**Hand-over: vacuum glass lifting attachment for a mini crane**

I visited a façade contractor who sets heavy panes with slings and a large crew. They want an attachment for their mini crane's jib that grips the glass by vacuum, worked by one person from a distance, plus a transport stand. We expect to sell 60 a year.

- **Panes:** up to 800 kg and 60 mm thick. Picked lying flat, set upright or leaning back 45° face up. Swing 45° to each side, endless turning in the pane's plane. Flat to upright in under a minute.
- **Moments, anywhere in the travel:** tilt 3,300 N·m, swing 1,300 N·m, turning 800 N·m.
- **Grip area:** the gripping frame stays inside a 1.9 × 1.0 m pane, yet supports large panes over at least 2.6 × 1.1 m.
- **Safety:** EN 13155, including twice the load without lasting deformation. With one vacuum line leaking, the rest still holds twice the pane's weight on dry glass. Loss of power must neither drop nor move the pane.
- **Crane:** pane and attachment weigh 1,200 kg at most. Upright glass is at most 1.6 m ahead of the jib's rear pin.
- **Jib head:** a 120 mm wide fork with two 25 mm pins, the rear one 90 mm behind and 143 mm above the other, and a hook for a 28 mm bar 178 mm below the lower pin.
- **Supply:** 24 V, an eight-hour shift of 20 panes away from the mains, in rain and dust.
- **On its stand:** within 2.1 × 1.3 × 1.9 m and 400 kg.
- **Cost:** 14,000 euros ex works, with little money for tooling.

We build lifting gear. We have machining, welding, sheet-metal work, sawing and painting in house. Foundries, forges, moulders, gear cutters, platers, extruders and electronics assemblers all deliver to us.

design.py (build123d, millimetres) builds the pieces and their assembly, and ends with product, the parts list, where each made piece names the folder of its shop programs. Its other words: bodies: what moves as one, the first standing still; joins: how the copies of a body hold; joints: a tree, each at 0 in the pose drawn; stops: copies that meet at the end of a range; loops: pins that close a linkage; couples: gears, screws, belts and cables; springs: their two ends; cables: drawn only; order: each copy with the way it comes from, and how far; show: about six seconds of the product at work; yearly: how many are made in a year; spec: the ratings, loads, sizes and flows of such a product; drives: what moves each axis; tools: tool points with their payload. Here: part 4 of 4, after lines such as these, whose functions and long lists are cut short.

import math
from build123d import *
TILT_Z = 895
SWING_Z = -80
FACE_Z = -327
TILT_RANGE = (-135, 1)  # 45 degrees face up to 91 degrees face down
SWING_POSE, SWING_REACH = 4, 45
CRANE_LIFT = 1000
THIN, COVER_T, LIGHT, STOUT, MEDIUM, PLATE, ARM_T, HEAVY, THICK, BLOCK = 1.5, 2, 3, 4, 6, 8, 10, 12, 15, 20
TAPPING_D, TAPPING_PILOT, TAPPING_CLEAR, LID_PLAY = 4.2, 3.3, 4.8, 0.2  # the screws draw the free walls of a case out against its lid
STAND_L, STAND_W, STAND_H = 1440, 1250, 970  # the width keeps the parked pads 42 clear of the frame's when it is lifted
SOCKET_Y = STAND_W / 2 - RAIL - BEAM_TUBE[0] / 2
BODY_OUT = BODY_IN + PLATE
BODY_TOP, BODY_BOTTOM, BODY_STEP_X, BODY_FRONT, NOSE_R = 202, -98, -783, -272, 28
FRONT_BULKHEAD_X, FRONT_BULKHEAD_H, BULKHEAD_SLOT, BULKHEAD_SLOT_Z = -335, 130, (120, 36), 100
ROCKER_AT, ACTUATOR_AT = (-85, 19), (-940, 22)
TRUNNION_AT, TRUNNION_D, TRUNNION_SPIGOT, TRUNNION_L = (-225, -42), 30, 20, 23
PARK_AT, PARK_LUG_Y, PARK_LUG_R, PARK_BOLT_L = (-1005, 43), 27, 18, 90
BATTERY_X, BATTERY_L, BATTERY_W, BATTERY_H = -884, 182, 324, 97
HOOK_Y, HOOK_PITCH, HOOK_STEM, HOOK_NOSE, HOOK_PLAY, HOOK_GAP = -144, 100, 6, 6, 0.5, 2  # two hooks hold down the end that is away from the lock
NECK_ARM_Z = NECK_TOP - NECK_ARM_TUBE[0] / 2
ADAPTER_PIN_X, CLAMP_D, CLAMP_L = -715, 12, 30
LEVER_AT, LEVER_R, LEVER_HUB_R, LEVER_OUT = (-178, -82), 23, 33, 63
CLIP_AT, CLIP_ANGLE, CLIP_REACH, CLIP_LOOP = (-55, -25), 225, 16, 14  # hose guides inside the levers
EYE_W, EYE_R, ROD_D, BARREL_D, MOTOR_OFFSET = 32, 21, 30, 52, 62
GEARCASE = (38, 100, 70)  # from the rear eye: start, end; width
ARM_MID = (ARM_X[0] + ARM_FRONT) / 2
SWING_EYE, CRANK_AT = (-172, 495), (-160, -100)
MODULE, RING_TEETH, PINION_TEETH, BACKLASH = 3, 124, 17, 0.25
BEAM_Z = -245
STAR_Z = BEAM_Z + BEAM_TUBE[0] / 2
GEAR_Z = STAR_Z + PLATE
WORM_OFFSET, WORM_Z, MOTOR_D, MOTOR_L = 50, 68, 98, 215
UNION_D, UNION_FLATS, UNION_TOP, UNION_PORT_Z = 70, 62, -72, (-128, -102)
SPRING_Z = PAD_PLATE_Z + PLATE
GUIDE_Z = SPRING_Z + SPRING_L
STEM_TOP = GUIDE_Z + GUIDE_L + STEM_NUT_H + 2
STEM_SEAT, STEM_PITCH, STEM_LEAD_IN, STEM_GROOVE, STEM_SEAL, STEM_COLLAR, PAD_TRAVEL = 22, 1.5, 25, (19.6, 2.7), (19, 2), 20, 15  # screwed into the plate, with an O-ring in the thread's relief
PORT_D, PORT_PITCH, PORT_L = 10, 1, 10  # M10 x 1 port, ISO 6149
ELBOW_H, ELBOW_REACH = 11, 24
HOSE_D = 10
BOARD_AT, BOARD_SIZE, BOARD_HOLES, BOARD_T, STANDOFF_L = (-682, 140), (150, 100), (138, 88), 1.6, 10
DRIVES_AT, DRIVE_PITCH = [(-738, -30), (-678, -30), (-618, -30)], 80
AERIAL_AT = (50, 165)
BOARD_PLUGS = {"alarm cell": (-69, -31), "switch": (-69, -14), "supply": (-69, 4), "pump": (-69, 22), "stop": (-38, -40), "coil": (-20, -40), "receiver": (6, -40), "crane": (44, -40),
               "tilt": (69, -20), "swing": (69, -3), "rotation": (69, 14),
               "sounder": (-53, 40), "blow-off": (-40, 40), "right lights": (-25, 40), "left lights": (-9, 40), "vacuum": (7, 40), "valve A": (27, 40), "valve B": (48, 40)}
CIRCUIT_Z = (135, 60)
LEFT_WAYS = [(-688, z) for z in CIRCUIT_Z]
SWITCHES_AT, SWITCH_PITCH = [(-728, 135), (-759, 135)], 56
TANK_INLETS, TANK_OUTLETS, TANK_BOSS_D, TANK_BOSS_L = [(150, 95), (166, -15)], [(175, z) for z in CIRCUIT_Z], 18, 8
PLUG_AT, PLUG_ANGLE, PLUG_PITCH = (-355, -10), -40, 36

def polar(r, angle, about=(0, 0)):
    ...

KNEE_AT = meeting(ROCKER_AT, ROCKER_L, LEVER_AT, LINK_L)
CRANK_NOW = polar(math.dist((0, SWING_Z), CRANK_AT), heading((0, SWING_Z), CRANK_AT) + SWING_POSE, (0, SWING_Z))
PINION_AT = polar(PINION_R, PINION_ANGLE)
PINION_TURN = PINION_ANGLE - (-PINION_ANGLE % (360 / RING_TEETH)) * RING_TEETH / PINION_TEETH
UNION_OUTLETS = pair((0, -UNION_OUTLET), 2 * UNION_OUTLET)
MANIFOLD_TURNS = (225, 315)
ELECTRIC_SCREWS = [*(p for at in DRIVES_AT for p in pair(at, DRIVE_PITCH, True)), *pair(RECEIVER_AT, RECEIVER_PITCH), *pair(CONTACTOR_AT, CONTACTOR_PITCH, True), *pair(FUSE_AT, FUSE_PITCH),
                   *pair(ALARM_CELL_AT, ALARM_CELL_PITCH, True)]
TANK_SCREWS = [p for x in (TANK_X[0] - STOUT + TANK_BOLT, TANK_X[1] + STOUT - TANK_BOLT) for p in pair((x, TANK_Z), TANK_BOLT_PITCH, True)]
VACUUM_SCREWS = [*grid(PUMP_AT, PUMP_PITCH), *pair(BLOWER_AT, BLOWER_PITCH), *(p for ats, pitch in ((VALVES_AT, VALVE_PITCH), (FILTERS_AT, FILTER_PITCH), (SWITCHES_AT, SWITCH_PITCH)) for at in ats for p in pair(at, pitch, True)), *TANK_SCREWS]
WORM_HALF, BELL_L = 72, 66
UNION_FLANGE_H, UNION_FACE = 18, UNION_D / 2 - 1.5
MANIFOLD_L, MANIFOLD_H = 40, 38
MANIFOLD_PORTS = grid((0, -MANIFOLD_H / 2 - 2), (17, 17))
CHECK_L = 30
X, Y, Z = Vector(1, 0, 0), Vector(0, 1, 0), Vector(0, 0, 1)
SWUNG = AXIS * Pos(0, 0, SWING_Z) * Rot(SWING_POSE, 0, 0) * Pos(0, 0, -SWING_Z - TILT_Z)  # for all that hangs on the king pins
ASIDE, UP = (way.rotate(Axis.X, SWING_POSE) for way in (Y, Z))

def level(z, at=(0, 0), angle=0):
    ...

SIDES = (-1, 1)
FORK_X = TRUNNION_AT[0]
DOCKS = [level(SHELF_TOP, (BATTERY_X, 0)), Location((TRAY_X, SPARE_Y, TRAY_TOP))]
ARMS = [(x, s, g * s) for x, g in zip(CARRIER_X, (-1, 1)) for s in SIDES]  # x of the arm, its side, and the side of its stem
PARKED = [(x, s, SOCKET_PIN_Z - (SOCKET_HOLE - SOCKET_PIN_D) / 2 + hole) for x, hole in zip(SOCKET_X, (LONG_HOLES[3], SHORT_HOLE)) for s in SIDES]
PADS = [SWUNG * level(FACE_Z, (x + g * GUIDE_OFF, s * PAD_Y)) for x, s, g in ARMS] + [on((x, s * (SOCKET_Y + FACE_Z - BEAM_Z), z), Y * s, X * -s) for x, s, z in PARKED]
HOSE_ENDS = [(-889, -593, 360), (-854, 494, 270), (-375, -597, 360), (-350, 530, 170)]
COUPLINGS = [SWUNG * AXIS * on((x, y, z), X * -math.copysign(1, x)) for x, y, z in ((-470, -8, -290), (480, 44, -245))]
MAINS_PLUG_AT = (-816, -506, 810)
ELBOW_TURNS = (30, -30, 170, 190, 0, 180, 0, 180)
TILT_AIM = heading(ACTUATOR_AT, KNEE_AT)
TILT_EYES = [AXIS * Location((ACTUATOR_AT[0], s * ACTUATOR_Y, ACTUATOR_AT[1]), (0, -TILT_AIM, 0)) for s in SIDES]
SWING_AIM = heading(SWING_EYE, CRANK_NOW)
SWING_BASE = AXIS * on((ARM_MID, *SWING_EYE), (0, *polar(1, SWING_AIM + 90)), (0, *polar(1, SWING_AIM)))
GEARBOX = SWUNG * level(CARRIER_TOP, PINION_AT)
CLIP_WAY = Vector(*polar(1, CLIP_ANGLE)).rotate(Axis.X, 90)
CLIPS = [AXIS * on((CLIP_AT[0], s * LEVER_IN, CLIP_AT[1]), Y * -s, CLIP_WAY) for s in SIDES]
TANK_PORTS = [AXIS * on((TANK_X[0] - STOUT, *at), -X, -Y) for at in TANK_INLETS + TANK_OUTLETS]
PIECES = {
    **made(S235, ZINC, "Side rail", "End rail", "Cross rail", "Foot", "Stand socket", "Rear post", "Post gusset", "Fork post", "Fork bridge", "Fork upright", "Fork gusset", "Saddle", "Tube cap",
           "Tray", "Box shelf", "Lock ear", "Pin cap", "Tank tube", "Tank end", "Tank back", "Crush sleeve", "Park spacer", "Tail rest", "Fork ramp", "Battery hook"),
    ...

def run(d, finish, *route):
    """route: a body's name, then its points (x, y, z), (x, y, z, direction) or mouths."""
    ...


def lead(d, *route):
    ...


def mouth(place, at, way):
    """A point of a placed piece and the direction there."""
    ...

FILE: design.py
def board_lead(plug, toward, *route, d=4):
    """Leaves its plug on the board and bends over toward an angle in the board's plane."""
    x, z = (a + b for a, b in zip(BOARD_AT, BOARD_PLUGS[plug]))
    (u, v), face, r = polar(1, toward), -BODY_OUT - STANDOFF_L - BOARD_T, 4 * d
    return lead(d, (x, face - 9, z, -Y), (x, face - 18, z, -Y), (x + r * u, face - 18 - r, z + r * v, Vector(u, 0, v)), *route)


def to_left_side(x, z):
    """From the board through both side plates."""
    u, v = LEFT_WAYS[1]
    return [(-600 + x, -136, 78 + z), (-605 + x, -100, 56 + z, Y), (-605 + x, -80, 56 + z, Y), (u + x, 60, v + 4 + z, Y), (u + x, 100, v + 4 + z, Y)]


def slack_turn(y, lead_of_turn, x=-470, z=55, r=62):
    """One loose turn behind the window; it gives the 200 that tilt and swing draw round their hubs."""
    return [(x + r * math.sin(a), y + lead_of_turn * k / 4, z - r * math.cos(a), Vector(math.cos(a), lead_of_turn / (2 * math.pi * r), math.sin(a))) for k in range(5) for a in [k * math.pi / 2]]


def out_of_nose(y, slot_y):
    """Through the front bulkhead and under the rocker hub."""
    return [(-350, slot_y, BULKHEAD_SLOT_Z, X), (-315, slot_y, BULKHEAD_SLOT_Z, X), (-215, y, 45), (-135, y, -4)]


def hose_guide(k):
    """Holds a hose beside its lever, outside the rocker's plates; the hose slides in it."""
    return "tilt arm", Axis((CLIPS[k] * Pos(CLIP_REACH, 0, CLIP_LOOP / 2)).position, CLIP_WAY.cross(Y))


def spare_turn(centre, r, start, way, z, rise):
    """One flat turn of spare hose over a pad, from the angle start."""
    return [(*polar(r, a, centre), z + rise * k / 4, Vector(*polar(way, a + 90), rise / (2 * math.pi * r))) for k in range(5) for a in [start + 90 * way * k]]


def pad_mouth(k):
    return f"pad {k}", mouth(PADS[k - 1] * Location((0, 0, STEM_TOP), ELBOW_TURNS[k - 1]), (ELBOW_REACH, 0, ELBOW_H), -X)


def manifold_mouth(k, port):
    return mouth(SWUNG * level(STAR_Z, UNION_OUTLETS[k], MANIFOLD_TURNS[k]), (MANIFOLD_L + 12, *MANIFOLD_PORTS[port]), X)


def parked_hose(k, finish, *tail):
    """Curls over its stem and hangs down."""
    x, s, z = PARKED[k]
    y = s * (SOCKET_Y + FACE_Z - BEAM_Z + STEM_TOP + ELBOW_H)
    return run(HOSE_D, finish, f"pad {k + 5}", (x + ELBOW_REACH, y, z - TILT_Z, X), "stand", (x + 70, y, z - 12), (x + 118, y, z + 26, Z), (x + 70, y + 6 * s, z + 64, -X), *((x + a, y + s * b, c) for a, b, c in tail),
               (*HOSE_ENDS[k], -Z))


RED, BLUE, CLEAR_HOSE = "#d3202a plastic", "#1a5fc4 plastic", "grey plastic"
TILT_GLANDS = [mouth(p, (GEARCASE[0] - 24, 0, -MOTOR_OFFSET), X) for p in TILT_EYES]
UNION_MOUTHS = [(-ELBOW_REACH, -UNION_FACE - ELBOW_H, z, X) for z in UNION_PORT_Z]
CRANE_PLUG = level(BODY_TOP + PLATE, PLUG_AT, PLUG_ANGLE)
# Each circuit: pump, check valve, tank, grip valve, filter with gauge and vacuum switch, rotary union, manifold, pads. Set to release, a grip valve shuts its tank off and lets the blow-off pump in;
# the vacuum pump then runs on to charge the tank for the next grip. The gauges' hoses have loops that let the left cover stand 250 off.
HOSES = [
    run(8, CLEAR_HOSE, (-642, 166, -1, X), (-610, 164, 31, Z), (-607, 153, 65, Z), mouth(TANK_PORTS[0], (0, 0, TANK_BOSS_L + CHECK_L), -Z)),
    run(8, CLEAR_HOSE, (-642, 166, -29, X), mouth(TANK_PORTS[1], (0, 0, TANK_BOSS_L + CHECK_L), -Z)),
    *(run(HOSE_D, finish, mouth(port, (ELBOW_REACH, 0, TANK_BOSS_L + ELBOW_H), X), (-558, 133, z, -Y)) for finish, port, z in zip((RED, BLUE), TANK_PORTS[2:], CIRCUIT_Z)),
    run(6, CLEAR_HOSE, (-587, 113, -12, Z), (-587, 113, 39, Z)),
    run(6, CLEAR_HOSE, (-606, 113, -12, Z), (-604, 128, 60, Z), (-587, 113, 114, Z)),
    *(run(HOSE_D, finish, (-600, 113, z), (-610, 113, z)) for finish, z in zip((RED, BLUE), CIRCUIT_Z)),
    run(4, CLEAR_HOSE, (-632, 151, 135, Y), (-655, 170, 152), (-705, 174, 178, -X), (-755, 178, 140, -Z), (-712, 183, 104, X), (-630.5, 186, 138, X)),
    run(4, CLEAR_HOSE, (-632, 151, 60, Y), (-655, 172, 72), (-712, 178, 92, -X), (-758, 184, 58, -Z), (-715, 189, 30, X), (-668, 189, 26), (-630.5, 186, 0, X)),
    run(4, CLEAR_HOSE, (-647, 137, 135, -X), (-715, 131, 135, -X)),
    run(4, CLEAR_HOSE, (-647, 137, 60, -X), (-725, 138, 82), (-759, 131, 122, Z)),
    run(HOSE_D, RED, (-654, 113, 135, -X), (-688, 79, 135, -Y), (-640, 10, 110), (-560, -18, 18), *slack_turn(-22, 14), *out_of_nose(-44, -10), *hose_guide(0), "carrier", UNION_MOUTHS[1]),
    run(HOSE_D, BLUE, (-654, 113, 60, -X), (-688, 79, 54, -Y), (-630, 24, 26), *slack_turn(6, 14), *out_of_nose(44, 12), *hose_guide(1),
        "carrier", (-54, 24, -108), (-58, -10, -127, -Y), UNION_MOUTHS[0]),
    run(HOSE_D, RED, "pad frame", manifold_mouth(0, 1), (-160, -92, -246), (-225, -42, -272, -X), (-330, -38, -284), (-440, -44, -280), *spare_turn((-545, -125), 50, 90, 1, -278, 30), *pad_mouth(1)),
    run(HOSE_D, RED, "pad frame", manifold_mouth(0, 0), (-160, -104, -260), (-225, -54, -271, -X), (-320, -50, -292), (-400, -20, -296), mouth(COUPLINGS[0], (0, 0, 0), -Z)),
    run(HOSE_D, RED, "pad frame", manifold_mouth(0, 2), (-122, -118, -274), (-128, -56, -292), (-30, 30, -291), (50, 75, -288), *spare_turn((132, 150), 50, 180, -1, -280, 48), (132, 200, -220, X), (200, 200, -209, X), *pad_mouth(4)),
    run(HOSE_D, BLUE, "pad frame", manifold_mouth(1, 1), *spare_turn((128, -268), 58, 40, -1, -242, 22)[:4], *pad_mouth(3)),
    run(HOSE_D, BLUE, "pad frame", manifold_mouth(1, 2), (140, -98, -250), (158, -58, -266), (130, -12, -289), (132, 40, -284), (180, 56, -236), (256, 48, -216, X), (340, 46, -230), mouth(COUPLINGS[1], (0, 0, 0), -Z)),
    run(HOSE_D, BLUE, "pad frame", manifold_mouth(1, 0), (130, -124, -258), (142, -74, -272), (80, -26, -290), (20, 45, -302), (-60, 66, -288), (-170, 50, -248), (-330, 48, -240), *spare_turn((-500, 110), 55, 270, -1, -250, 20),
        *pad_mouth(2)),
    parked_hose(0, BLUE, (-42, -30, 870), (-90, -45, 620)), parked_hose(1, RED, (-42, -45, 870), (-60, -76, 600)),
    parked_hose(2, RED, (20, 22, 596), (-30, 18, 496)), parked_hose(3, BLUE, (0, 18, 590), (-58, 8, 440)),
]
# Supply: battery 24 V 25 Ah. Drive rail: 24 V through the 50 A fuse and the contactor, plus and minus each on a single core of 6 mm2; 43 A with all axes running, 48 A at the tilt's peak.
# Control rail: 24 V through the 10 A fuse and the main switch, on 5 mm leads; the board fuses the vacuum pump with 5 A and the rest with 3 A. Logic: 5 V 50 mA from the board's regulator.
# Tilt: two motors of 11 A on drive 1, which limits them to 28 A together. Swing: 10 A on drive 2. Rotation: 10 A and its brake on drive 3. Each motor has a 7 mm lead, and each drive a command lead from a plug of its own.
# The operator drives by sight; the actuators' end switches break their motors' current inside them.
# The board switches the vacuum pump (2.5 A), the blow-off pump (0.4 A), four valve coils (0.35 A each), lights, sounder and contactor coil, and reads two vacuum switches, the receiver and the crane plug, each on a 4 mm lead.
# Stop: the button's two contacts, the receiver's stop relay and the board's watchdog relay lie in series with the contactor's coil. Grip, pump and alarms stay live.
# Release takes two signals: release coils and blow-off pump are fed only through the stop chain and the receiver's release relay, which two keys close, and the board switches their return.
# Without 24 V, or if the controller hangs, the watchdog relay drops and sounds the alarm, if need be from the 9 V alarm battery through the main switch's second pole.
LEADS = [
    lead(6, (-863, -8, 102, X), (-830, -36, 84), (-821, -82, 63, -Y), (-851, -110, 61, -X)),
    lead(6, (-863, 8, 102, X), (-822, -26, 80), (-816, -82, 56, -Y), (-851, -110, 51, -X)),
    lead(6, (-884, -106, 45, -Z), (-866, -126, 8), (-842, -156, -18), (-820, -133, -40, Y)),
    lead(6, (-796, -133, -40, -Y), (-777, -157, -24), (-755, -129, -5, Y)),
    lead(6, (-857, -115, 50, -Y), (-830, -146, 44, X), (-772, -154, 38), (-738, -154, 12), (-729, -129, -5, Y)),
    *(lead(6, (x + out, -129, -5, -Y), (x + out + 26, -154, -5 + bow, X), (x + out + 52, -129, -5, Y)) for x, z in DRIVES_AT[:2] for out, bow in ((-9, -5), (17, 5))),
    lead(7, (-752, -124, 0, Z), (-776, -126, 22, -X), (-806, -112, 46), (-812, -84, 52, Y), (-850, -48, 68, -X), (-925, -47, 68, -X), (-968, -47, 22, -Z), (-968, -47, -8, -Z), "tilt actuators", TILT_GLANDS[0]),
    lead(7, (-738, -124, 0, Z), (-762, -132, 24, -X), (-796, -118, 40), (-803, -84, 46, Y), (-810, 0, 58), (-860, 47, 68, -X), (-925, 47, 68, -X), (-968, 47, 22, -Z), (-968, 47, -8, -Z), "tilt actuators", TILT_GLANDS[1]),
    lead(7, (-668, -124, 0, Z), (-644, -128, 24, X), (-614, -112, 40), (-608, -84, 44, Y), (-570, -52, 16), *slack_turn(-44, 10), *out_of_nose(-74, -34),
         "tilt arm", (-70, -75, -34), (0, -76, -46, X), (30, -108, -28), (33, -124, 50, Z), (56, -127, 130), (57, -140, 210, Z), (57, -140, 485, Z), (62, -178, 528, -Y), "swing actuator", mouth(SWING_BASE, (GEARCASE[0] - 24, 0, -MOTOR_OFFSET), X)),
    lead(7, (-602, -124, 0, Z), (-598, -116, 34), (-597, -88, 47, Y), (-592, -10, 24), (-550, 30, 0), *slack_turn(32, 10), *out_of_nose(74, 34),
         "tilt arm", (-66, 75, -38), "carrier", (-30, 76, -118), (20, 70, -146, X), (90, 62, -148, X), (130, 42, -152), (150, -30, -146), (190, -100, -90), (196, -106, -40, Z), (222, -106, -14, X),
         mouth(GEARBOX, (WORM_OFFSET, -WORM_HALF - BELL_L - 40, WORM_Z + MOTOR_D / 2 + 10), -Z)),
    board_lead("supply", 260, (-762, -148, 90), (-790, -146, 62), (-840, -138, 62, -X), (-864, -115, 60, Y), d=5),
    board_lead("switch", 280, (-750, -148, 60), (-765, -146, 24), (-790, -145, 12, -X), d=5),
    lead(4, (-810, -145, 12, -X), (-848, -152, 18, -X)),
    board_lead("alarm cell", 270, (-766, -134, 56), (-820, -124, 26), (-842, -110, -2, -Z), (-862, -104, -22, -X)),
    board_lead("stop", 260, (-775, -142, -6), (-862, -145, -45, -X)),
    board_lead("coil", 250, (-770, -138, 0), (-794, -123, -24, Y)),
    board_lead("receiver", 270, (-676, -123, 68, Y)),
    lead(3, (-658, -108, 48, X), (-630, -112, 48), (-614, -90, 50, Y), (-600, -30, 90), (-520, 50, 160), (FRONT_BULKHEAD_X + MEDIUM - 15, *AERIAL_AT, X)),
    *(board_lead(axis, 240, (x + 22, -140, 44), (x + 16, -124, 0, -Z)) for axis, (x, z) in zip(("tilt", "swing", "rotation"), DRIVES_AT)),
    board_lead("right lights", 270, (-708, -144, 40), (-700, -140, -10), (-672, -159, -30, -Y)),
    lead(4, (-650, -159, -30, Y), (-650, -144, -45, -Z), (-650, -159, -60, -Y)),
    board_lead("crane", 310, (-600, -100, 66, Y), (-600, -80, 66, Y), (-550, -58, 70), (-440, -56, 85), (-350, -48, 100, X), (-315, -48, 100, X), (-254, -60, 160, Z), (-254, -66, 196, Z), (-284, -64, 226, -X), mouth(CRANE_PLUG, (52, 0, 15), -X)),
    board_lead("sounder", 310, (-625, -138, 92), (-612, -100, 66, Y), (-612, -80, 66, Y), (-560, -60, 100), (-482, -68, 135, X)),
    board_lead("pump", 330, *to_left_side(0, 0), (-712, 132, 56), (-745, 129, 12, -Z)),
    board_lead("blow-off", 310, *to_left_side(6, 0), (-670, 128, 48), (-652, 128, 16), (-630, 112, -22, X)),
    *(board_lead(plug, 290, *to_left_side(6, k), (-664, 146, 92), (-612, 160, 110 - 26 * (k > 0), X), (-580, 154, z + 12 * k / 5, Z * -k)) for plug, k, z in zip(("valve A", "valve B"), (-5, 5), CIRCUIT_Z)),
    *(board_lead("vacuum", 305, *to_left_side(-6, k), (x + 16, 124, 80), (x + 10, 111, 114, Z)) for k, (x, z) in zip((5, -1), SWITCHES_AT)),
    board_lead("left lights", 310, *to_left_side(-6, -7), (-704, 150, 70), (-735, 160, 100, -X), (-766, 166, 70, -Z), (-752, 178, 30), (-730, 199, 10, Y)),
    lead(4, (-735, 199, 10, -Y), (-735, 184, -5, -Z), (-735, 199, -20, Y)),
    lead(7, mouth(CRANE_PLUG, (-31, 0, 15), -X), (-430, 90, 248), (-490, 195, 228), (-560, 255, 190, -X), (-635, 190, 222), (-682, 75, 252), (-690, 30, 210, -Z), (-700, 10, 120), (-780, -20, 52), (-822, -84, 44, -Y),
         (-795, -110, 50, X), (-758, -112, 55, X)),
    lead(7, "stand", (-700, -290, 388, -X), (-760, -350, 388, -Y), (-760, -421, 388, -Y), (-740, -496, 440), (-730, -502, 600, Z), (-750, -505, 850, Z), (-786, -506, 886, -X), (-816, -506, 856, -Z), (*MAINS_PLUG_AT, -Z)),
    lead(7, "stand", (-700, -205, 388, -X), (-760, -146, 388, Y), (-760, -75, 388, Y), (-775, -5, 350), (-772, 90, 290), (-710, 190, 282), (-652, 269, 314, Y)),
]


def c(name, first=1, last=None):
    """The copies of a piece, from one number to another."""
    return [f"{name}-{k}" for k in range(first, (last or first) + 1)]


def one(*names):
    return [f"{name}-1" for name in names]


def two(*names):
    return [copy for name in names for copy in c(name, 1, 2)]


def each(how, these, those):
    """Joins every one of these to every one of those."""
    return [[a, b, how] for a in these for b in those]


def paired(how, these, those):
    return [[a, b, how] for a, b in zip(these, those)]


def point(x, y, z):
    return [x, y, TILT_Z + z]


def swung_point(x, y, z):
    return [round(v, 4) for v in (SWUNG * Pos(*point(x, y, z))).position]


def on_pad(k, z):
    return [round(v, 3) for v in (PADS[k - 1] * Pos(0, 0, z)).position]


PAD_PIECES = ("Pad plate", "Pad seal", "Pad cover", "Pad stem", "Stem seal", "Stem nut", "Pad elbow")
PAD_HOLDERS = ["pad frame"] * 4 + ["stand"] * 4
UNIT_SCREWS = len(ELECTRIC_SCREWS + VACUUM_SCREWS)
BODIES = {
    "stand": one("Cross rail"),
    "body": [*one("Right plate", "Left plate", "Top plate", "Flange pad", "Battery shelf", "Park nut", "Right cover", "Left cover", "Battery case", "Battery lid", "Cell pack", "Dock socket", "Lock ear",
                  "Battery lock", "Battery display", "Main switch", "Stop button", "Control board", "Radio receiver", "Contactor", "Main fuse", "Sounder", "Crane plug", "Vacuum pump", "Neck flange", "Neck post",
                  "Neck cap", "Neck arm", "Neck end plate", "Adapter stop", "Adapter roof", "Adapter catch", "Hook pin", "Clamp screw", "Clamp nut", "Main pin", "Middle spacer", "Neck boss", "Slot grommet", "Blow-off pump",
                  "Tank end", "Tank back", "Eye lug", "Right cover seal", "Left cover seal", "Alarm battery", "Aerial"), "Gland nut-3",
             *two("Bulkhead", "Park lug", "Park guide", "Trunnion", "Dock screw", "Red light", "Green light", "Button nut", "Vacuum gauge", "Gauge nut", "Sounder screw", "Plug screw", "Grip valve", "Line filter", "Vacuum switch",
                  "Tank tube", "Check valve", "Tank elbow", "Neck gusset", "Adapter cheek", "Adapter doubler", "Adapter web", "Jib bush", "Body pin", "Eye spacer", "Battery hook"),
             *c("Lid screw", 1, 4), *c("Tank boss", 1, 4), *c("Harness grommet", 1, 4), *c("Cover screw", 1, 8), *c("Board spacer", 1, 4), *c("Board screw", 1, 4), *c("Motor drive", 1, 3), *c("Unit screw", 1, UNIT_SCREWS),
             *c("Light screw", 1, 8), *c("Neck washer", 1, 6), *c("Neck bolt", 1, 6), *c("Neck rib", 1, 5), *c("Pin cap", 1, 6), *c("Cap bolt", 1, 6)],
    "park bolt": one("Park bolt"),
    "adapter pin": one("Adapter pin", "Linch pin", "Linch ring"),
    "tilt arm": [*one("Tilt hub", "King lug", "King bush", "Arm tie", "Arm rib", "Swing casing"), *two("Main bush", "Tilt lever", "Arm plate", "Arm pin", "Hose guide", "Guide screw", "Guide nut"),
                 "Knee pin-2", *c("Circlip", 2, 4), *c("Eye spacer", 3, 4)],
    "rocker": [*one("Rocker hub", "Knee tube", "Knee pin", "Circlip"), *two("Rocker plate", "Pivot bush")],
    "links": [*two("Tilt link"), *c("Link bush", 1, 4)],
    "tilt actuators": two("Tilt gearcase", "Tilt motor", "Tilt barrel"),
    "tilt rods": two("Tilt rod"),
    "carrier": [*one("Carrier plate", "King tube", "King pin", "Crank pin", "Slewing inner ring", "Worm gearbox", "Rotation motor", "Union housing"), *two("Crank lug", "Carrier lug", "Union elbow"),
                *c("Pivot bush", 3, 4), *c("Circlip", 5, 6), *c("Bearing bolt", 1, 6), *c("Gearbox screw", 1, 4)],
    "swing actuator": one("Swing gearcase", "Swing motor", "Swing barrel"),
    "swing rod": one("Swing rod"),
    "pinion": [*one("Output shaft", "Key", "Pinion"), "Pin cap-7", "Cap bolt-7"],
    "pad frame": [*one("Slewing outer ring", "Union shaft", "Ring gear", "Star plate", "Hub plate", "Beam"), *two("Union screw", "Cross arm", "Manifold", "Union nipple", "Hose coupling", "Carrier sleeve", "Sleeve pin"), *c("Ring bolt", 1, 16),
                  *c("Knob nut", 1, 6), *c("Clamp knob", 1, 6),
                  *(copy for name in ("Manifold screw", "Carrier arm", "Slider", "Slider pin", "Socket pin", "Stem guide", "Pad spring") for copy in c(name, 1, 4))],
    **{f"pad {k}": [f"{name}-{k}" for name in PAD_PIECES] for k in range(1, 9)},
}

SIDE_PLATES, EXTENSIONS = one("Right plate", "Left plate"), two("Long extension", "Short extension")
JOINS = [  # MAG fillet welds, gas-tight on the tanks; the crush sleeves and the neck boss are welded in their chamfers and dressed flush
    *each("weld", two("Side rail"), [*two("End rail"), *one("Cross rail", "Tray")]),
    *paired("weld", c("Foot", 1, 4), two("Side rail") * 2), *paired("weld", c("Foot", 1, 4), c("End rail") * 2 + c("End rail", 2) * 2),
    *paired("weld", c("Stand socket", 1, 4), two("Side rail") * 2), *each("weld", one("Rear post"), [*two("Post gusset"), *one("Park spacer", "Tail rest", "Tube cap")]),
    *paired("weld", c("Crush sleeve", 1, 5), c("End rail") * 4 + c("Rear post")),
    *each("weld", one("Fork post"), [*one("Cross rail", "Fork bridge"), *two("Fork gusset")]), *each("weld", one("Cross rail"), two("Fork gusset")),
    *each("weld", one("Fork bridge"), two("Fork upright")), *paired("weld", two("Fork upright") * 2, two("Saddle", "Fork ramp")),
    *each("weld", one("Tray"), ["Box shelf-1", "Lock ear-2", *c("Battery hook", 3, 4)]),
    *each("weld", SIDE_PLATES, [*one("Top plate", "Battery shelf"), *two("Bulkhead")]), *paired("weld", SIDE_PLATES * 2, two("Trunnion", "Eye spacer")), *each("weld", one("Top plate"), one("Flange pad")),
    *each("weld", one("Battery shelf"), [*two("Park lug", "Park guide", "Battery hook"), *one("Lock ear", "Eye lug")]), ["Park nut-1", "Park lug-1", "weld"], ["Middle spacer-1", "Eye lug-1", "weld"],
    *each("weld", two("Tank tube"), one("Tank end", "Tank back")), *each("weld", c("Tank boss", 1, 4), one("Tank end")),
    *each("weld", one("Neck post"), [*one("Neck flange", "Neck cap", "Neck arm"), *two("Neck gusset"), *c("Neck rib", 1, 5)]),
    *each("weld", one("Neck flange"), c("Neck rib", 1, 5)), *each("weld", one("Neck arm"), [*two("Neck gusset"), *one("Neck boss", "Neck end plate")]),
    *each("weld", two("Adapter cheek"), [*two("Adapter web", "Jib bush"), *one("Adapter stop", "Adapter roof", "Hook pin")]), *paired("weld", two("Adapter cheek"), two("Adapter doubler")),
    ["Adapter catch-1", "Hook pin-1", "weld"],
    *each("weld", two("Rocker plate"), one("Rocker hub", "Knee tube")),
    *each("weld", two("Tilt lever"), one("Tilt hub", "King lug", "Arm plate")), *each("weld", two("Arm plate"), one("Arm tie", "Arm rib", "Swing casing")), ["Arm rib-1", "Arm tie-1", "weld"],
    *paired("weld", two("Arm plate"), c("Eye spacer", 3, 4)),
    *each("weld", one("Carrier plate"), two("Crank lug", "Carrier lug")), *each("weld", one("King tube"), two("Crank lug")),
    *each("weld", one("Star plate", "Hub plate"), ["Beam-1", *two("Cross arm")]), *each("weld", one("Beam"), two("Cross arm")),
    *paired("weld", c("Carrier arm", 1, 4), c("Carrier sleeve") * 2 + c("Carrier sleeve", 2) * 2),
    *paired("weld", c("Stem guide", 1, 8), c("Slider", 1, 4) + c("Tube cap", 2, 5)), *paired("weld", EXTENSIONS, c("Tube cap", 2, 5)),
    *paired("weld", c("Knob nut", 1, 6), c("Slider", 1, 4) + two("Cross arm")),
    *each("press", one("Tilt hub"), two("Main bush")), *each("press", one("Rocker hub"), two("Pivot bush")), *each("press", one("King tube"), c("Pivot bush", 3, 4)),
    *paired("press", c("Link bush", 1, 4), c("Tilt link") * 2 + c("Tilt link", 2) * 2), ["King bush-1", "King lug-1", "press"],
    *paired("snap", [*c("Circlip", 1, 6), "Linch pin-1"], [*two("Knee pin", "Arm pin"), *one("Crank pin", "King pin", "Adapter pin")]),
    *paired("snap", [*two("Sleeve pin"), *c("Slider pin", 1, 4), *c("Socket pin", 1, 8)], [*two("Carrier sleeve"), *c("Slider", 1, 4), *c("Beam") * 2, *two("Cross arm"), *c("Stand socket", 1, 4)]),
    *paired("snap", [*two("Sleeve pin"), *c("Slider pin", 1, 4)], [*c("Beam") * 2, *c("Carrier arm", 1, 4)]),  # the balls catch behind the outer tube; the inner one is only cross-pinned, at a hole of choice
    *paired("rests", EXTENSIONS, c("Socket pin", 5, 8)),
    ["Battery display-1", "Right cover-1", "snap"], *paired("clamp", one("Right cover seal", "Left cover seal"), one("Right cover", "Left cover")), ["Radio transmitter-1", "Fork post-1", "magnet"],
    ["Slot grommet-1", "Bulkhead-2", "snap"], *each("snap", two("Harness grommet"), one("Right plate")), *each("snap", c("Harness grommet", 3, 4), one("Left plate")),
    *paired("glue", two("Cell pack"), two("Battery case")),  # a bed of double-sided foam tape
    *paired("overmould", c("Pad seal", 1, 8), c("Pad plate", 1, 8)),
]

LIFTED = {"after": {"crane lift": CRANE_LIFT}}
UNBOLTED = 360 * (PARK_BOLT_L - PLATE) / 2  # the park bolt is out of its nut and of the post, and hangs in its lug

JOINTS = [
    {"name": "park bolt", "type": "screw", "on": "body", "moves": "park bolt", "at": point(PARK_AT[0], 0, PARK_AT[1]), "axis": [0, 1, 0], "pitch": 2, "range": [0, UNBOLTED], "comes_out": True},
    {"name": "crane lift", "type": "slide", "on": "stand", "moves": "body", "at": point(FORK_X, 0, TRUNNION_AT[1]), "axis": [0, 0, 1], "range": [0, CRANE_LIFT], "loose": True, "after": {"park bolt": UNBOLTED, "swing": -SWING_POSE}},
    {"name": "tilt", "type": "hinge", "on": "body", "moves": "tilt arm", "at": point(0, 0, 0), "axis": [0, 1, 0], "range": list(TILT_RANGE), **LIFTED},
    {"name": "swing", "type": "hinge", "on": "tilt arm", "moves": "carrier", "at": point(0, 0, SWING_Z), "axis": [1, 0, 0], "range": [s * SWING_REACH - SWING_POSE for s in SIDES], **LIFTED},
    {"name": "rotation", "type": "hinge", "on": "carrier", "moves": "pad frame", "at": swung_point(0, 0, GEAR_Z), "axis": list(UP), **LIFTED},
    {"name": "pinion", "type": "hinge", "on": "carrier", "moves": "pinion", "at": swung_point(*PINION_AT, GEAR_Z), "axis": list(UP)},
    {"name": "rocker", "type": "hinge", "on": "body", "moves": "rocker", "at": point(ROCKER_AT[0], 0, ROCKER_AT[1]), "axis": [0, 1, 0]},
    {"name": "lever pin", "type": "hinge", "on": "tilt arm", "moves": "links", "at": point(LEVER_AT[0], 0, LEVER_AT[1]), "axis": [0, 1, 0]},
    {"name": "tilt eyes", "type": "hinge", "on": "body", "moves": "tilt actuators", "at": point(ACTUATOR_AT[0], 0, ACTUATOR_AT[1]), "axis": [0, 1, 0]},
    {"name": "tilt stroke", "type": "slide", "on": "tilt actuators", "moves": "tilt rods", "at": point(KNEE_AT[0], 0, KNEE_AT[1]), "axis": [polar(1, TILT_AIM)[0], 0, polar(1, TILT_AIM)[1]]},
    {"name": "swing eye", "type": "hinge", "on": "tilt arm", "moves": "swing actuator", "at": point(ARM_MID, *SWING_EYE), "axis": [1, 0, 0]},
    {"name": "swing stroke", "type": "slide", "on": "swing actuator", "moves": "swing rod", "at": point(ARM_MID, *CRANK_NOW), "axis": [0, *polar(1, SWING_AIM)]},
    {"name": "adapter pin", "type": "hinge", "on": "body", "moves": "adapter pin", "at": point(ADAPTER_PIN_X, 0, NECK_ARM_Z), "axis": [0, 1, 0]},
    *({"name": f"pad {k}", "type": "slide", "on": holder, "moves": f"pad {k}", "at": on_pad(k, GUIDE_Z), "axis": list(Plane(PADS[k - 1]).z_dir), "range": [0, PAD_TRAVEL]} for k, holder in enumerate(PAD_HOLDERS, 1)),
]
LOOPS = [
    {"between": ["links", "rocker"], "at": point(KNEE_AT[0], 0, KNEE_AT[1]), "axis": [0, 1, 0]},
    {"between": ["tilt rods", "rocker"], "at": point(KNEE_AT[0], 0, KNEE_AT[1]), "axis": [0, 1, 0]},
    {"between": ["swing rod", "carrier"], "at": point(ARM_MID, *CRANK_NOW), "axis": [1, 0, 0]},
]


def put(copies, way=None, travel=60):
    step = {"put": [copies] if isinstance(copies, str) else copies}
    return step if way is None else {**step, "from": [round(v, 4) for v in way], "travel": travel}


def group(name, *steps):
    return {"group": name, "steps": list(steps)}


def both(name, way, travel=60, first=1, count=1):
    """Copies that come in from opposite sides, the first ones from -way."""
    return [put(c(name, first + k * count, first + (k + 1) * count - 1), way * s, travel) for k, s in enumerate(SIDES)]


def clip(copy):
    return {"put": [copy], "in_place": "opened"}


def battery_group(k):
    return group(f"battery {k}", put(c("Battery case", k)), put(c("Cell pack", k), Z, 120), put(c("Battery lid", k), Z), *both("Lid screw", Y, 20, 4 * k - 3, 2))


def dock(k):
    """The battery is set over its hooks with the lock's end raised, pushed under them, and lowered onto its socket."""
    heel = DOCKS[k - 1] * Pos(0, 3 * THIN + LID_PLAY - BATTERY_W / 2, 0)
    return [{"put": [f"@battery {k}"], "turn": {"at": list(heel.position), "axis": [1, 0, 0], "angle": 7}, "path": [[0, -HOOK_NOSE, 0], [0, 0, 60]]}, put(c("Battery lock", k), Y, 30)]


def swung(way):
    return Vector(way).rotate(Axis.X, SWING_POSE)


def pad_group(k):
    back = Plane(PADS[k - 1]).z_dir
    return [group(f"stem {k}", put(c("Pad stem", k)), put(c("Stem seal", k), back, 120)),
            group(f"pad {k}", put(c("Pad plate", k)), {"put": c("Pad seal", k), "in_place": "poured"},  # compression moulded and cured onto the plate
                  put(f"@stem {k}", -back, 130), put(c("Pad spring", k), back, 120), put(c("Pad cover", k), -back, 40))]


def fit_pad(k):
    back = Plane(PADS[k - 1]).z_dir
    return [put(f"@pad {k}", -back, 80), put(c("Stem nut", k), back, 20), put(c("Pad elbow", k), back, 15)]


def carrier_groups(k):
    """Pad carrier k with its two sliders and their pads."""
    mine = [(n, ARMS[n - 1][1], ARMS[n - 1][2]) for n in (2 * k - 1, 2 * k)]
    return [*(group(f"slider {n}", put(c("Slider", n)), put(c("Stem guide", n), X * g), put(c("Knob nut", n), X * -g)) for n, s, g in mine),
            group(f"carrier arms {k}", put(c("Carrier sleeve", k)), *both("Carrier arm", ASIDE, first=2 * k - 1)),
            group(f"pad carrier {k}", put(f"@carrier arms {k}"), *(step for n, s, g in mine for step in (put(f"@slider {n}", ASIDE * s, 260), put(c("Slider pin", n) + c("Clamp knob", n), X * -g, 70), *fit_pad(n))))]


def extension_groups(k):
    return [group(f"extension tube {k}", put(EXTENSIONS[k - 1]), put(c("Tube cap", k + 1), Z), put(c("Stem guide", k + 4), Z)),
            group(f"extension {k}", put(f"@extension tube {k}"), *fit_pad(k + 4))]


ELECTRICS = [*c("Motor drive", 1, 3), *one("Radio receiver", "Contactor", "Main fuse", "Alarm battery"), *c("Board spacer", 1, 4)]
ORDER = [
    group("stand frame", put("Cross rail-1"), *both("Side rail", Y), *both("End rail", X), put(c("Crush sleeve", 1, 4), Z), put(c("Foot", 1, 4), -Z), put(c("Stand socket", 1, 4), Z, 120), put("Fork post-1", Z), put(two("Fork gusset"), Z, 400),
          put("Fork bridge-1", Z), put(two("Fork upright"), Z), put(two("Saddle"), Z, 150), put(two("Fork ramp"), Z), put("Tray-1", Z, 250), put(["Box shelf-1", "Lock ear-2"], Z, 120), put(c("Battery hook", 3, 4), -Z, 20)),
    group("rear post", put("Rear post-1"), put(["Crush sleeve-5", "Park spacer-1"], Y), *both("Post gusset", Y), put("Tail rest-1", X), put("Tube cap-1", Z)),
    battery_group(1), battery_group(2),
    *(g for k in range(1, 9) for g in pad_group(k)), *carrier_groups(1), *carrier_groups(2), *(g for k in range(1, 5) for g in extension_groups(k)),
    group("cross", put("Beam-1"), *both("Cross arm", ASIDE), put("Star plate-1", UP), put("Hub plate-1", -UP), put(c("Knob nut", 5, 6), X)),
    group("cross with union", put("@cross"), put(c("Socket pin", 3, 4), X, 80), put(one("Union shaft", "Union housing"), UP), put(two("Union screw"), -UP, 80)),
    group("carrier weldment", put("King tube-1"), *both("Crank lug", X), put("Carrier plate-1", -UP), put(two("Carrier lug"), UP)),
    group("carrier", put("@carrier weldment"), *both("Pivot bush", X, 30, 3), put(one("Slewing inner ring", "Slewing outer ring"), -UP), put(c("Bearing bolt", 1, 6), UP, 140)),
    group("arm weldment", put(one("Tilt hub", "King lug")), *both("Tilt lever", Y), put("Arm plate-1", X), put(["Arm tie-1", *c("Eye spacer", 3)], X), put("Arm rib-1", X), put("Arm plate-2", X), put("Eye spacer-4", Z),
          put("Swing casing-1", -Y)),
    group("rocker weldment", put(one("Rocker hub", "Knee tube")), *both("Rocker plate", Y, 90)),
    group("rocker", put("@rocker weldment"), *both("Pivot bush", Y, 30)),
    *(group(f"link {k}", put(c("Tilt link", k)), put(c("Link bush", 2 * k - 1, 2 * k), Y, 20)) for k in (1, 2)),
    group("keyed pinion", put("Pinion-1"), put("Key-1", swung((*polar(1, PINION_TURN), 0)), 10)),
    group("gearmotor", put(one("Worm gearbox", "Rotation motor", "Output shaft")), put("@keyed pinion", -UP, 150), put("Pin cap-7", UP, 20), put("Cap bolt-7", UP, 40)),
    group("head", put("@arm weldment"), *both("Main bush", Y, 30), put("King bush-1", -X, 25), *both("Guide screw", Y, 30), *both("Hose guide", -Y, 20), *both("Guide nut", -Y, 20),
          put(one("Swing gearcase", "Swing motor", "Swing barrel", "Swing rod"), -Z, 700), put("Arm pin-2", X, 110), clip("Circlip-4"),
          put("@carrier", -Z, 120), put("King pin-1", X, 60), put(["Arm pin-1", "Crank pin-1"], X, 110), clip("Circlip-6"), clip("Circlip-3"), clip("Circlip-5"),
          put("@gearmotor", UP, 200), put(c("Gearbox screw", 1, 4), -UP), put("Ring gear-1", -UP), put("@cross with union", -UP, 160), put(c("Ring bolt", 1, 16), -UP, 80), put(c("Clamp knob", 5, 6), X, 25),
          put(two("Union nipple"), -UP, 80), put(two("Manifold"), -UP, 80), put(c("Manifold screw", 1, 4), -UP, 80), put(two("Union elbow"), -ASIDE, 12)),
    # The knee is pinned on the bench and hung in the body first; the head then comes in by itself, on one pin, and the links are pinned to it last
    group("knee", put("@rocker"), *(put([f"Tilt {part}-{k}" for part in ("gearcase", "motor", "barrel", "rod")], Z, 100) for k in (1, 2)), put("@link 1", -Y), put("@link 2", Y), put("Knee pin-1", -Y, 170), clip("Circlip-1")),
    group("middle lug", put("Eye lug-1"), put("Middle spacer-1", Y)),
    group("body weldment", put(two("Bulkhead")), put("Right plate-1", -Y), put("Left plate-1", Y), *both("Trunnion", Y), put(two("Eye spacer"), -Z, 150), put("Top plate-1", Z), put("Flange pad-1", Z),
          put("Battery shelf-1", -X, 220), put("@middle lug", -Z, 150), put(two("Park lug"), -X), put(two("Park guide"), -X), put("Park nut-1", -Y), put("Lock ear-1", Y), put(two("Battery hook"), -Z, 20)),
    group("tank weldment", put("Tank end-1"), put(two("Tank tube"), X), put("Tank back-1", X), put(c("Tank boss", 1, 4), -X)),
    group("tanks", put("@tank weldment"), put(two("Tank elbow"), -X), put(two("Check valve"), -X)),
    group("right cover", put("Right cover-1"), put(one("Red light", "Green light", "Battery display", "Main switch", "Stop button"), -Y), put(c("Light screw", 1, 4), -Y, 20), put(two("Button nut"), Y, 90),
          put("Right cover seal-1", Y, 20)),
    group("left cover", put("Left cover-1"), put(["Red light-2", "Green light-2", *two("Vacuum gauge")], Y), put(c("Light screw", 5, 8), Y, 20), put(two("Gauge nut"), -Y, 130), put("Left cover seal-1", -Y, 20)),
    group("neck", put("Neck flange-1"), put("Neck post-1", Z), put(c("Neck rib", 1, 5), Z, 400), put("Neck arm-1", -X), put("Neck boss-1", Y, 100), put("Neck end plate-1", -X), put("Neck cap-1", Z), put(two("Neck gusset"), -X, 300)),
    group("adapter", put("Adapter cheek-1"), put([*two("Adapter web"), "Adapter roof-1"], Y), put("Adapter stop-1", Y, 100), put("Adapter cheek-2", Y),
          put([*two("Jib bush"), "Hook pin-1"], Y, 170), *both("Adapter doubler", Y), put("Adapter catch-1", -Z, 120)),
    group("clamp screw", put("Clamp screw-1"), put("Clamp nut-1", -Z, 30)),
    group("manipulator", put("@body weldment"), put("Slot grommet-1", X, 20), {"put": ["Dock socket-1"], "path": [[0, 0, -20], [20, 0, 0], [0, 0, -200]]}, put(two("Dock screw"), Z), put("Sounder-1", -Z, 300), put(two("Sounder screw"), -Y),
          put("Aerial-1", X, 20), put("Gland nut-3", -X, 20), put("Crane plug-1", Z), put(two("Plug screw"), Z),
          put("@knee", -Z, 250), put(two("Body pin"), Y, 200), put("@head", -Z, 650), put("Main pin-1", Y, 200), put("Knee pin-2", -Y, 170), clip("Circlip-2"),
          put(c("Pin cap", 1, 6)[::2], -Y, 20), put(c("Pin cap", 1, 6)[1::2], Y, 20), put(c("Cap bolt", 1, 6)[::2], -Y, 28), put(c("Cap bolt", 1, 6)[1::2], Y, 28),
          *both("Harness grommet", Y, 20, count=2), put(ELECTRICS, -Y), put("Control board-1", -Y), put([*c("Board screw", 1, 4), *c("Unit screw", 1, len(ELECTRIC_SCREWS))], -Y),
          put([*one("Vacuum pump", "Blow-off pump"), *two("Grip valve", "Line filter", "Vacuum switch")], Y, 100), put(c("Unit screw", len(ELECTRIC_SCREWS) + 1, UNIT_SCREWS - len(TANK_SCREWS)), Y, 100),
          put("@tanks", Y, 120), put(c("Unit screw", UNIT_SCREWS - len(TANK_SCREWS) + 1, UNIT_SCREWS), Y, 120),
          put("@right cover", -Y, 90), put("@left cover", Y, 130), *both("Cover screw", Y, 130, count=4),
          put("@neck", Z), put(c("Neck washer", 1, 6), Z, 20), put(c("Neck bolt", 1, 6), Z, 40), put("@adapter", -X, 200), put("Adapter pin-1", Y, 170), put(one("Linch pin", "Linch ring"), X, 50), put("@clamp screw", Z, 20),
          *dock(1), put("@pad carrier 1", -X, 200), put("@pad carrier 2", X, 580),
          *({"put": two(name), "path": [list(ASIDE * -90), [along, 0, 0], list(ASIDE * -450)]} for name, along in (("Socket pin", -70), ("Sleeve pin", 70)))),
    group("charger box", put("Charger box-1"), *both("Cord gland", Y, 10), put("Gland nut-1", Y, 10), put("Gland nut-2", -Y, 10), *both("Box screw", Y, 20, count=2)),
    group("stand", put("@stand frame"), put("@rear post", Z), put(c("Post bolt", 1, 4), Z, 80), put(c("Post nut", 1, 4), -Z, 30), put("Post bolt-5", Y, 80), put("Post nut-5", -Y, 30),
          put("Dock socket-2", -Z), put(c("Dock screw", 3, 4), Z), *dock(2), put("Radio transmitter-1", -X),
          put("@charger box", Z), put("Charger-1", Z, 130), put(two("Charger screw"), Z, 130), put(two("Charger nut"), -Z), put("Charger lid-1", Z), *both("Lid screw", Y, 20, 9, 2)),
    put("@stand"), put("@manipulator", Z, CRANE_LIFT), put("Park bolt-1", Y, 100), put(two("Hose coupling"), -UP, 15),
    *(put(f"@extension {k}", Z, 260) for k in range(1, 5)), put(c("Socket pin", 5, 8), -X, 80), put(["Hose plug-1", "Hose plug-3"], -Y, 100), put(["Hose plug-2", "Mains plug-1"], -X, 300), put("Hose plug-4", -Z, 100),
]

product = {
    "name": "Vacuum glass manipulator",
    "yearly": 60,
    "pieces": PIECES,
    "bodies": BODIES,
    "joins": JOINS,
    "joints": JOINTS,
    "loops": LOOPS,
    "stops": [{"joint": "crane lift", "at": 0, "between": ["Trunnion-1", "Saddle-1"]},
              *({"joint": f"pad {k}", "at": at, "between": [f"{name}-{k}", f"Stem guide-{k}"]} for k in range(1, 9) for at, name in ((0, "Stem nut"), (PAD_TRAVEL, "Pad stem")))],
    "springs": [{"copy": f"Pad spring-{k}", "from": [holder, on_pad(k, GUIDE_Z)], "to": [f"pad {k}", on_pad(k, SPRING_Z)]} for k, holder in enumerate(PAD_HOLDERS, 1)],
    "couples": [{"follows": "pinion", "drive": "rotation", "ratio": -RING_TEETH / PINION_TEETH, "between": ["Pinion-1", "Ring gear-1"]}],
    # The actuators have no brake: their screws lock themselves. Their torque changes with the lever; it is given where the load is greatest
    "drives": [
        # Both actuators together give this or more from 12 to 112 degrees, 6510 with the pane upright, and 3780 at the least, face up
        {"joint": "tilt", "by": ["Tilt barrel-1", "Tilt rod-1"], "rated": 5060, "peak": 5850, "speed": 1.9},
        {"joint": "swing", "by": ["Swing barrel-1", "Swing rod-1"], "rated": 1950, "peak": 2800, "speed": 1.8},
        {"joint": "rotation", "by": ["Worm gearbox-1", "Output shaft-1"], "rated": 1000, "peak": 1500, "speed": 6, "brake": True},
    ],
    "tools": [{"on": "Hub plate-1", "at": swung_point(0, 0, FACE_Z), "payload_kg": 800}],  # on all eight pads; the four that are fitted carry 400
    "cables": HOSES + LEADS,
    "order": ORDER,
    "show": [
        {"move": {"park bolt": UNBOLTED, "swing": -SWING_POSE}, "seconds": 0.5},
        {"move": {"crane lift": CRANE_LIFT}, "seconds": 1},
        {"move": {"rotation": 90}, "seconds": 0.8},
        {"move": {"tilt": -90}, "seconds": 1.2},
        {"move": {"swing": 35}, "seconds": 0.7},
        {"move": {"swing": -40}, "seconds": 1},
        {"move": {"swing": -SWING_POSE, "tilt": -130}, "seconds": 0.9},
        {"move": {"tilt": -90}, "seconds": 0.5},
        {"move": {"rotation": 270}, "seconds": 1.2},
    ],
    "spec": {"grams": 332000, "size": [None, STAND_W, None], "volts": 24, "run_hours": 8,
             "loads": [{"joint": "tilt", "newton_metres": 3300}, {"joint": "swing", "newton_metres": 1300}, {"joint": "rotation", "newton_metres": 800}],
             "flows": [{"of": "air", "bar": 0.7, "in": on_pad(1, SPRING_Z), "out": on_pad(1, STEM_TOP - 2 * PORT_L), "bore": 5}]},  # vacuum, 0.7 bar below the air outside, through one of the eight stems
}
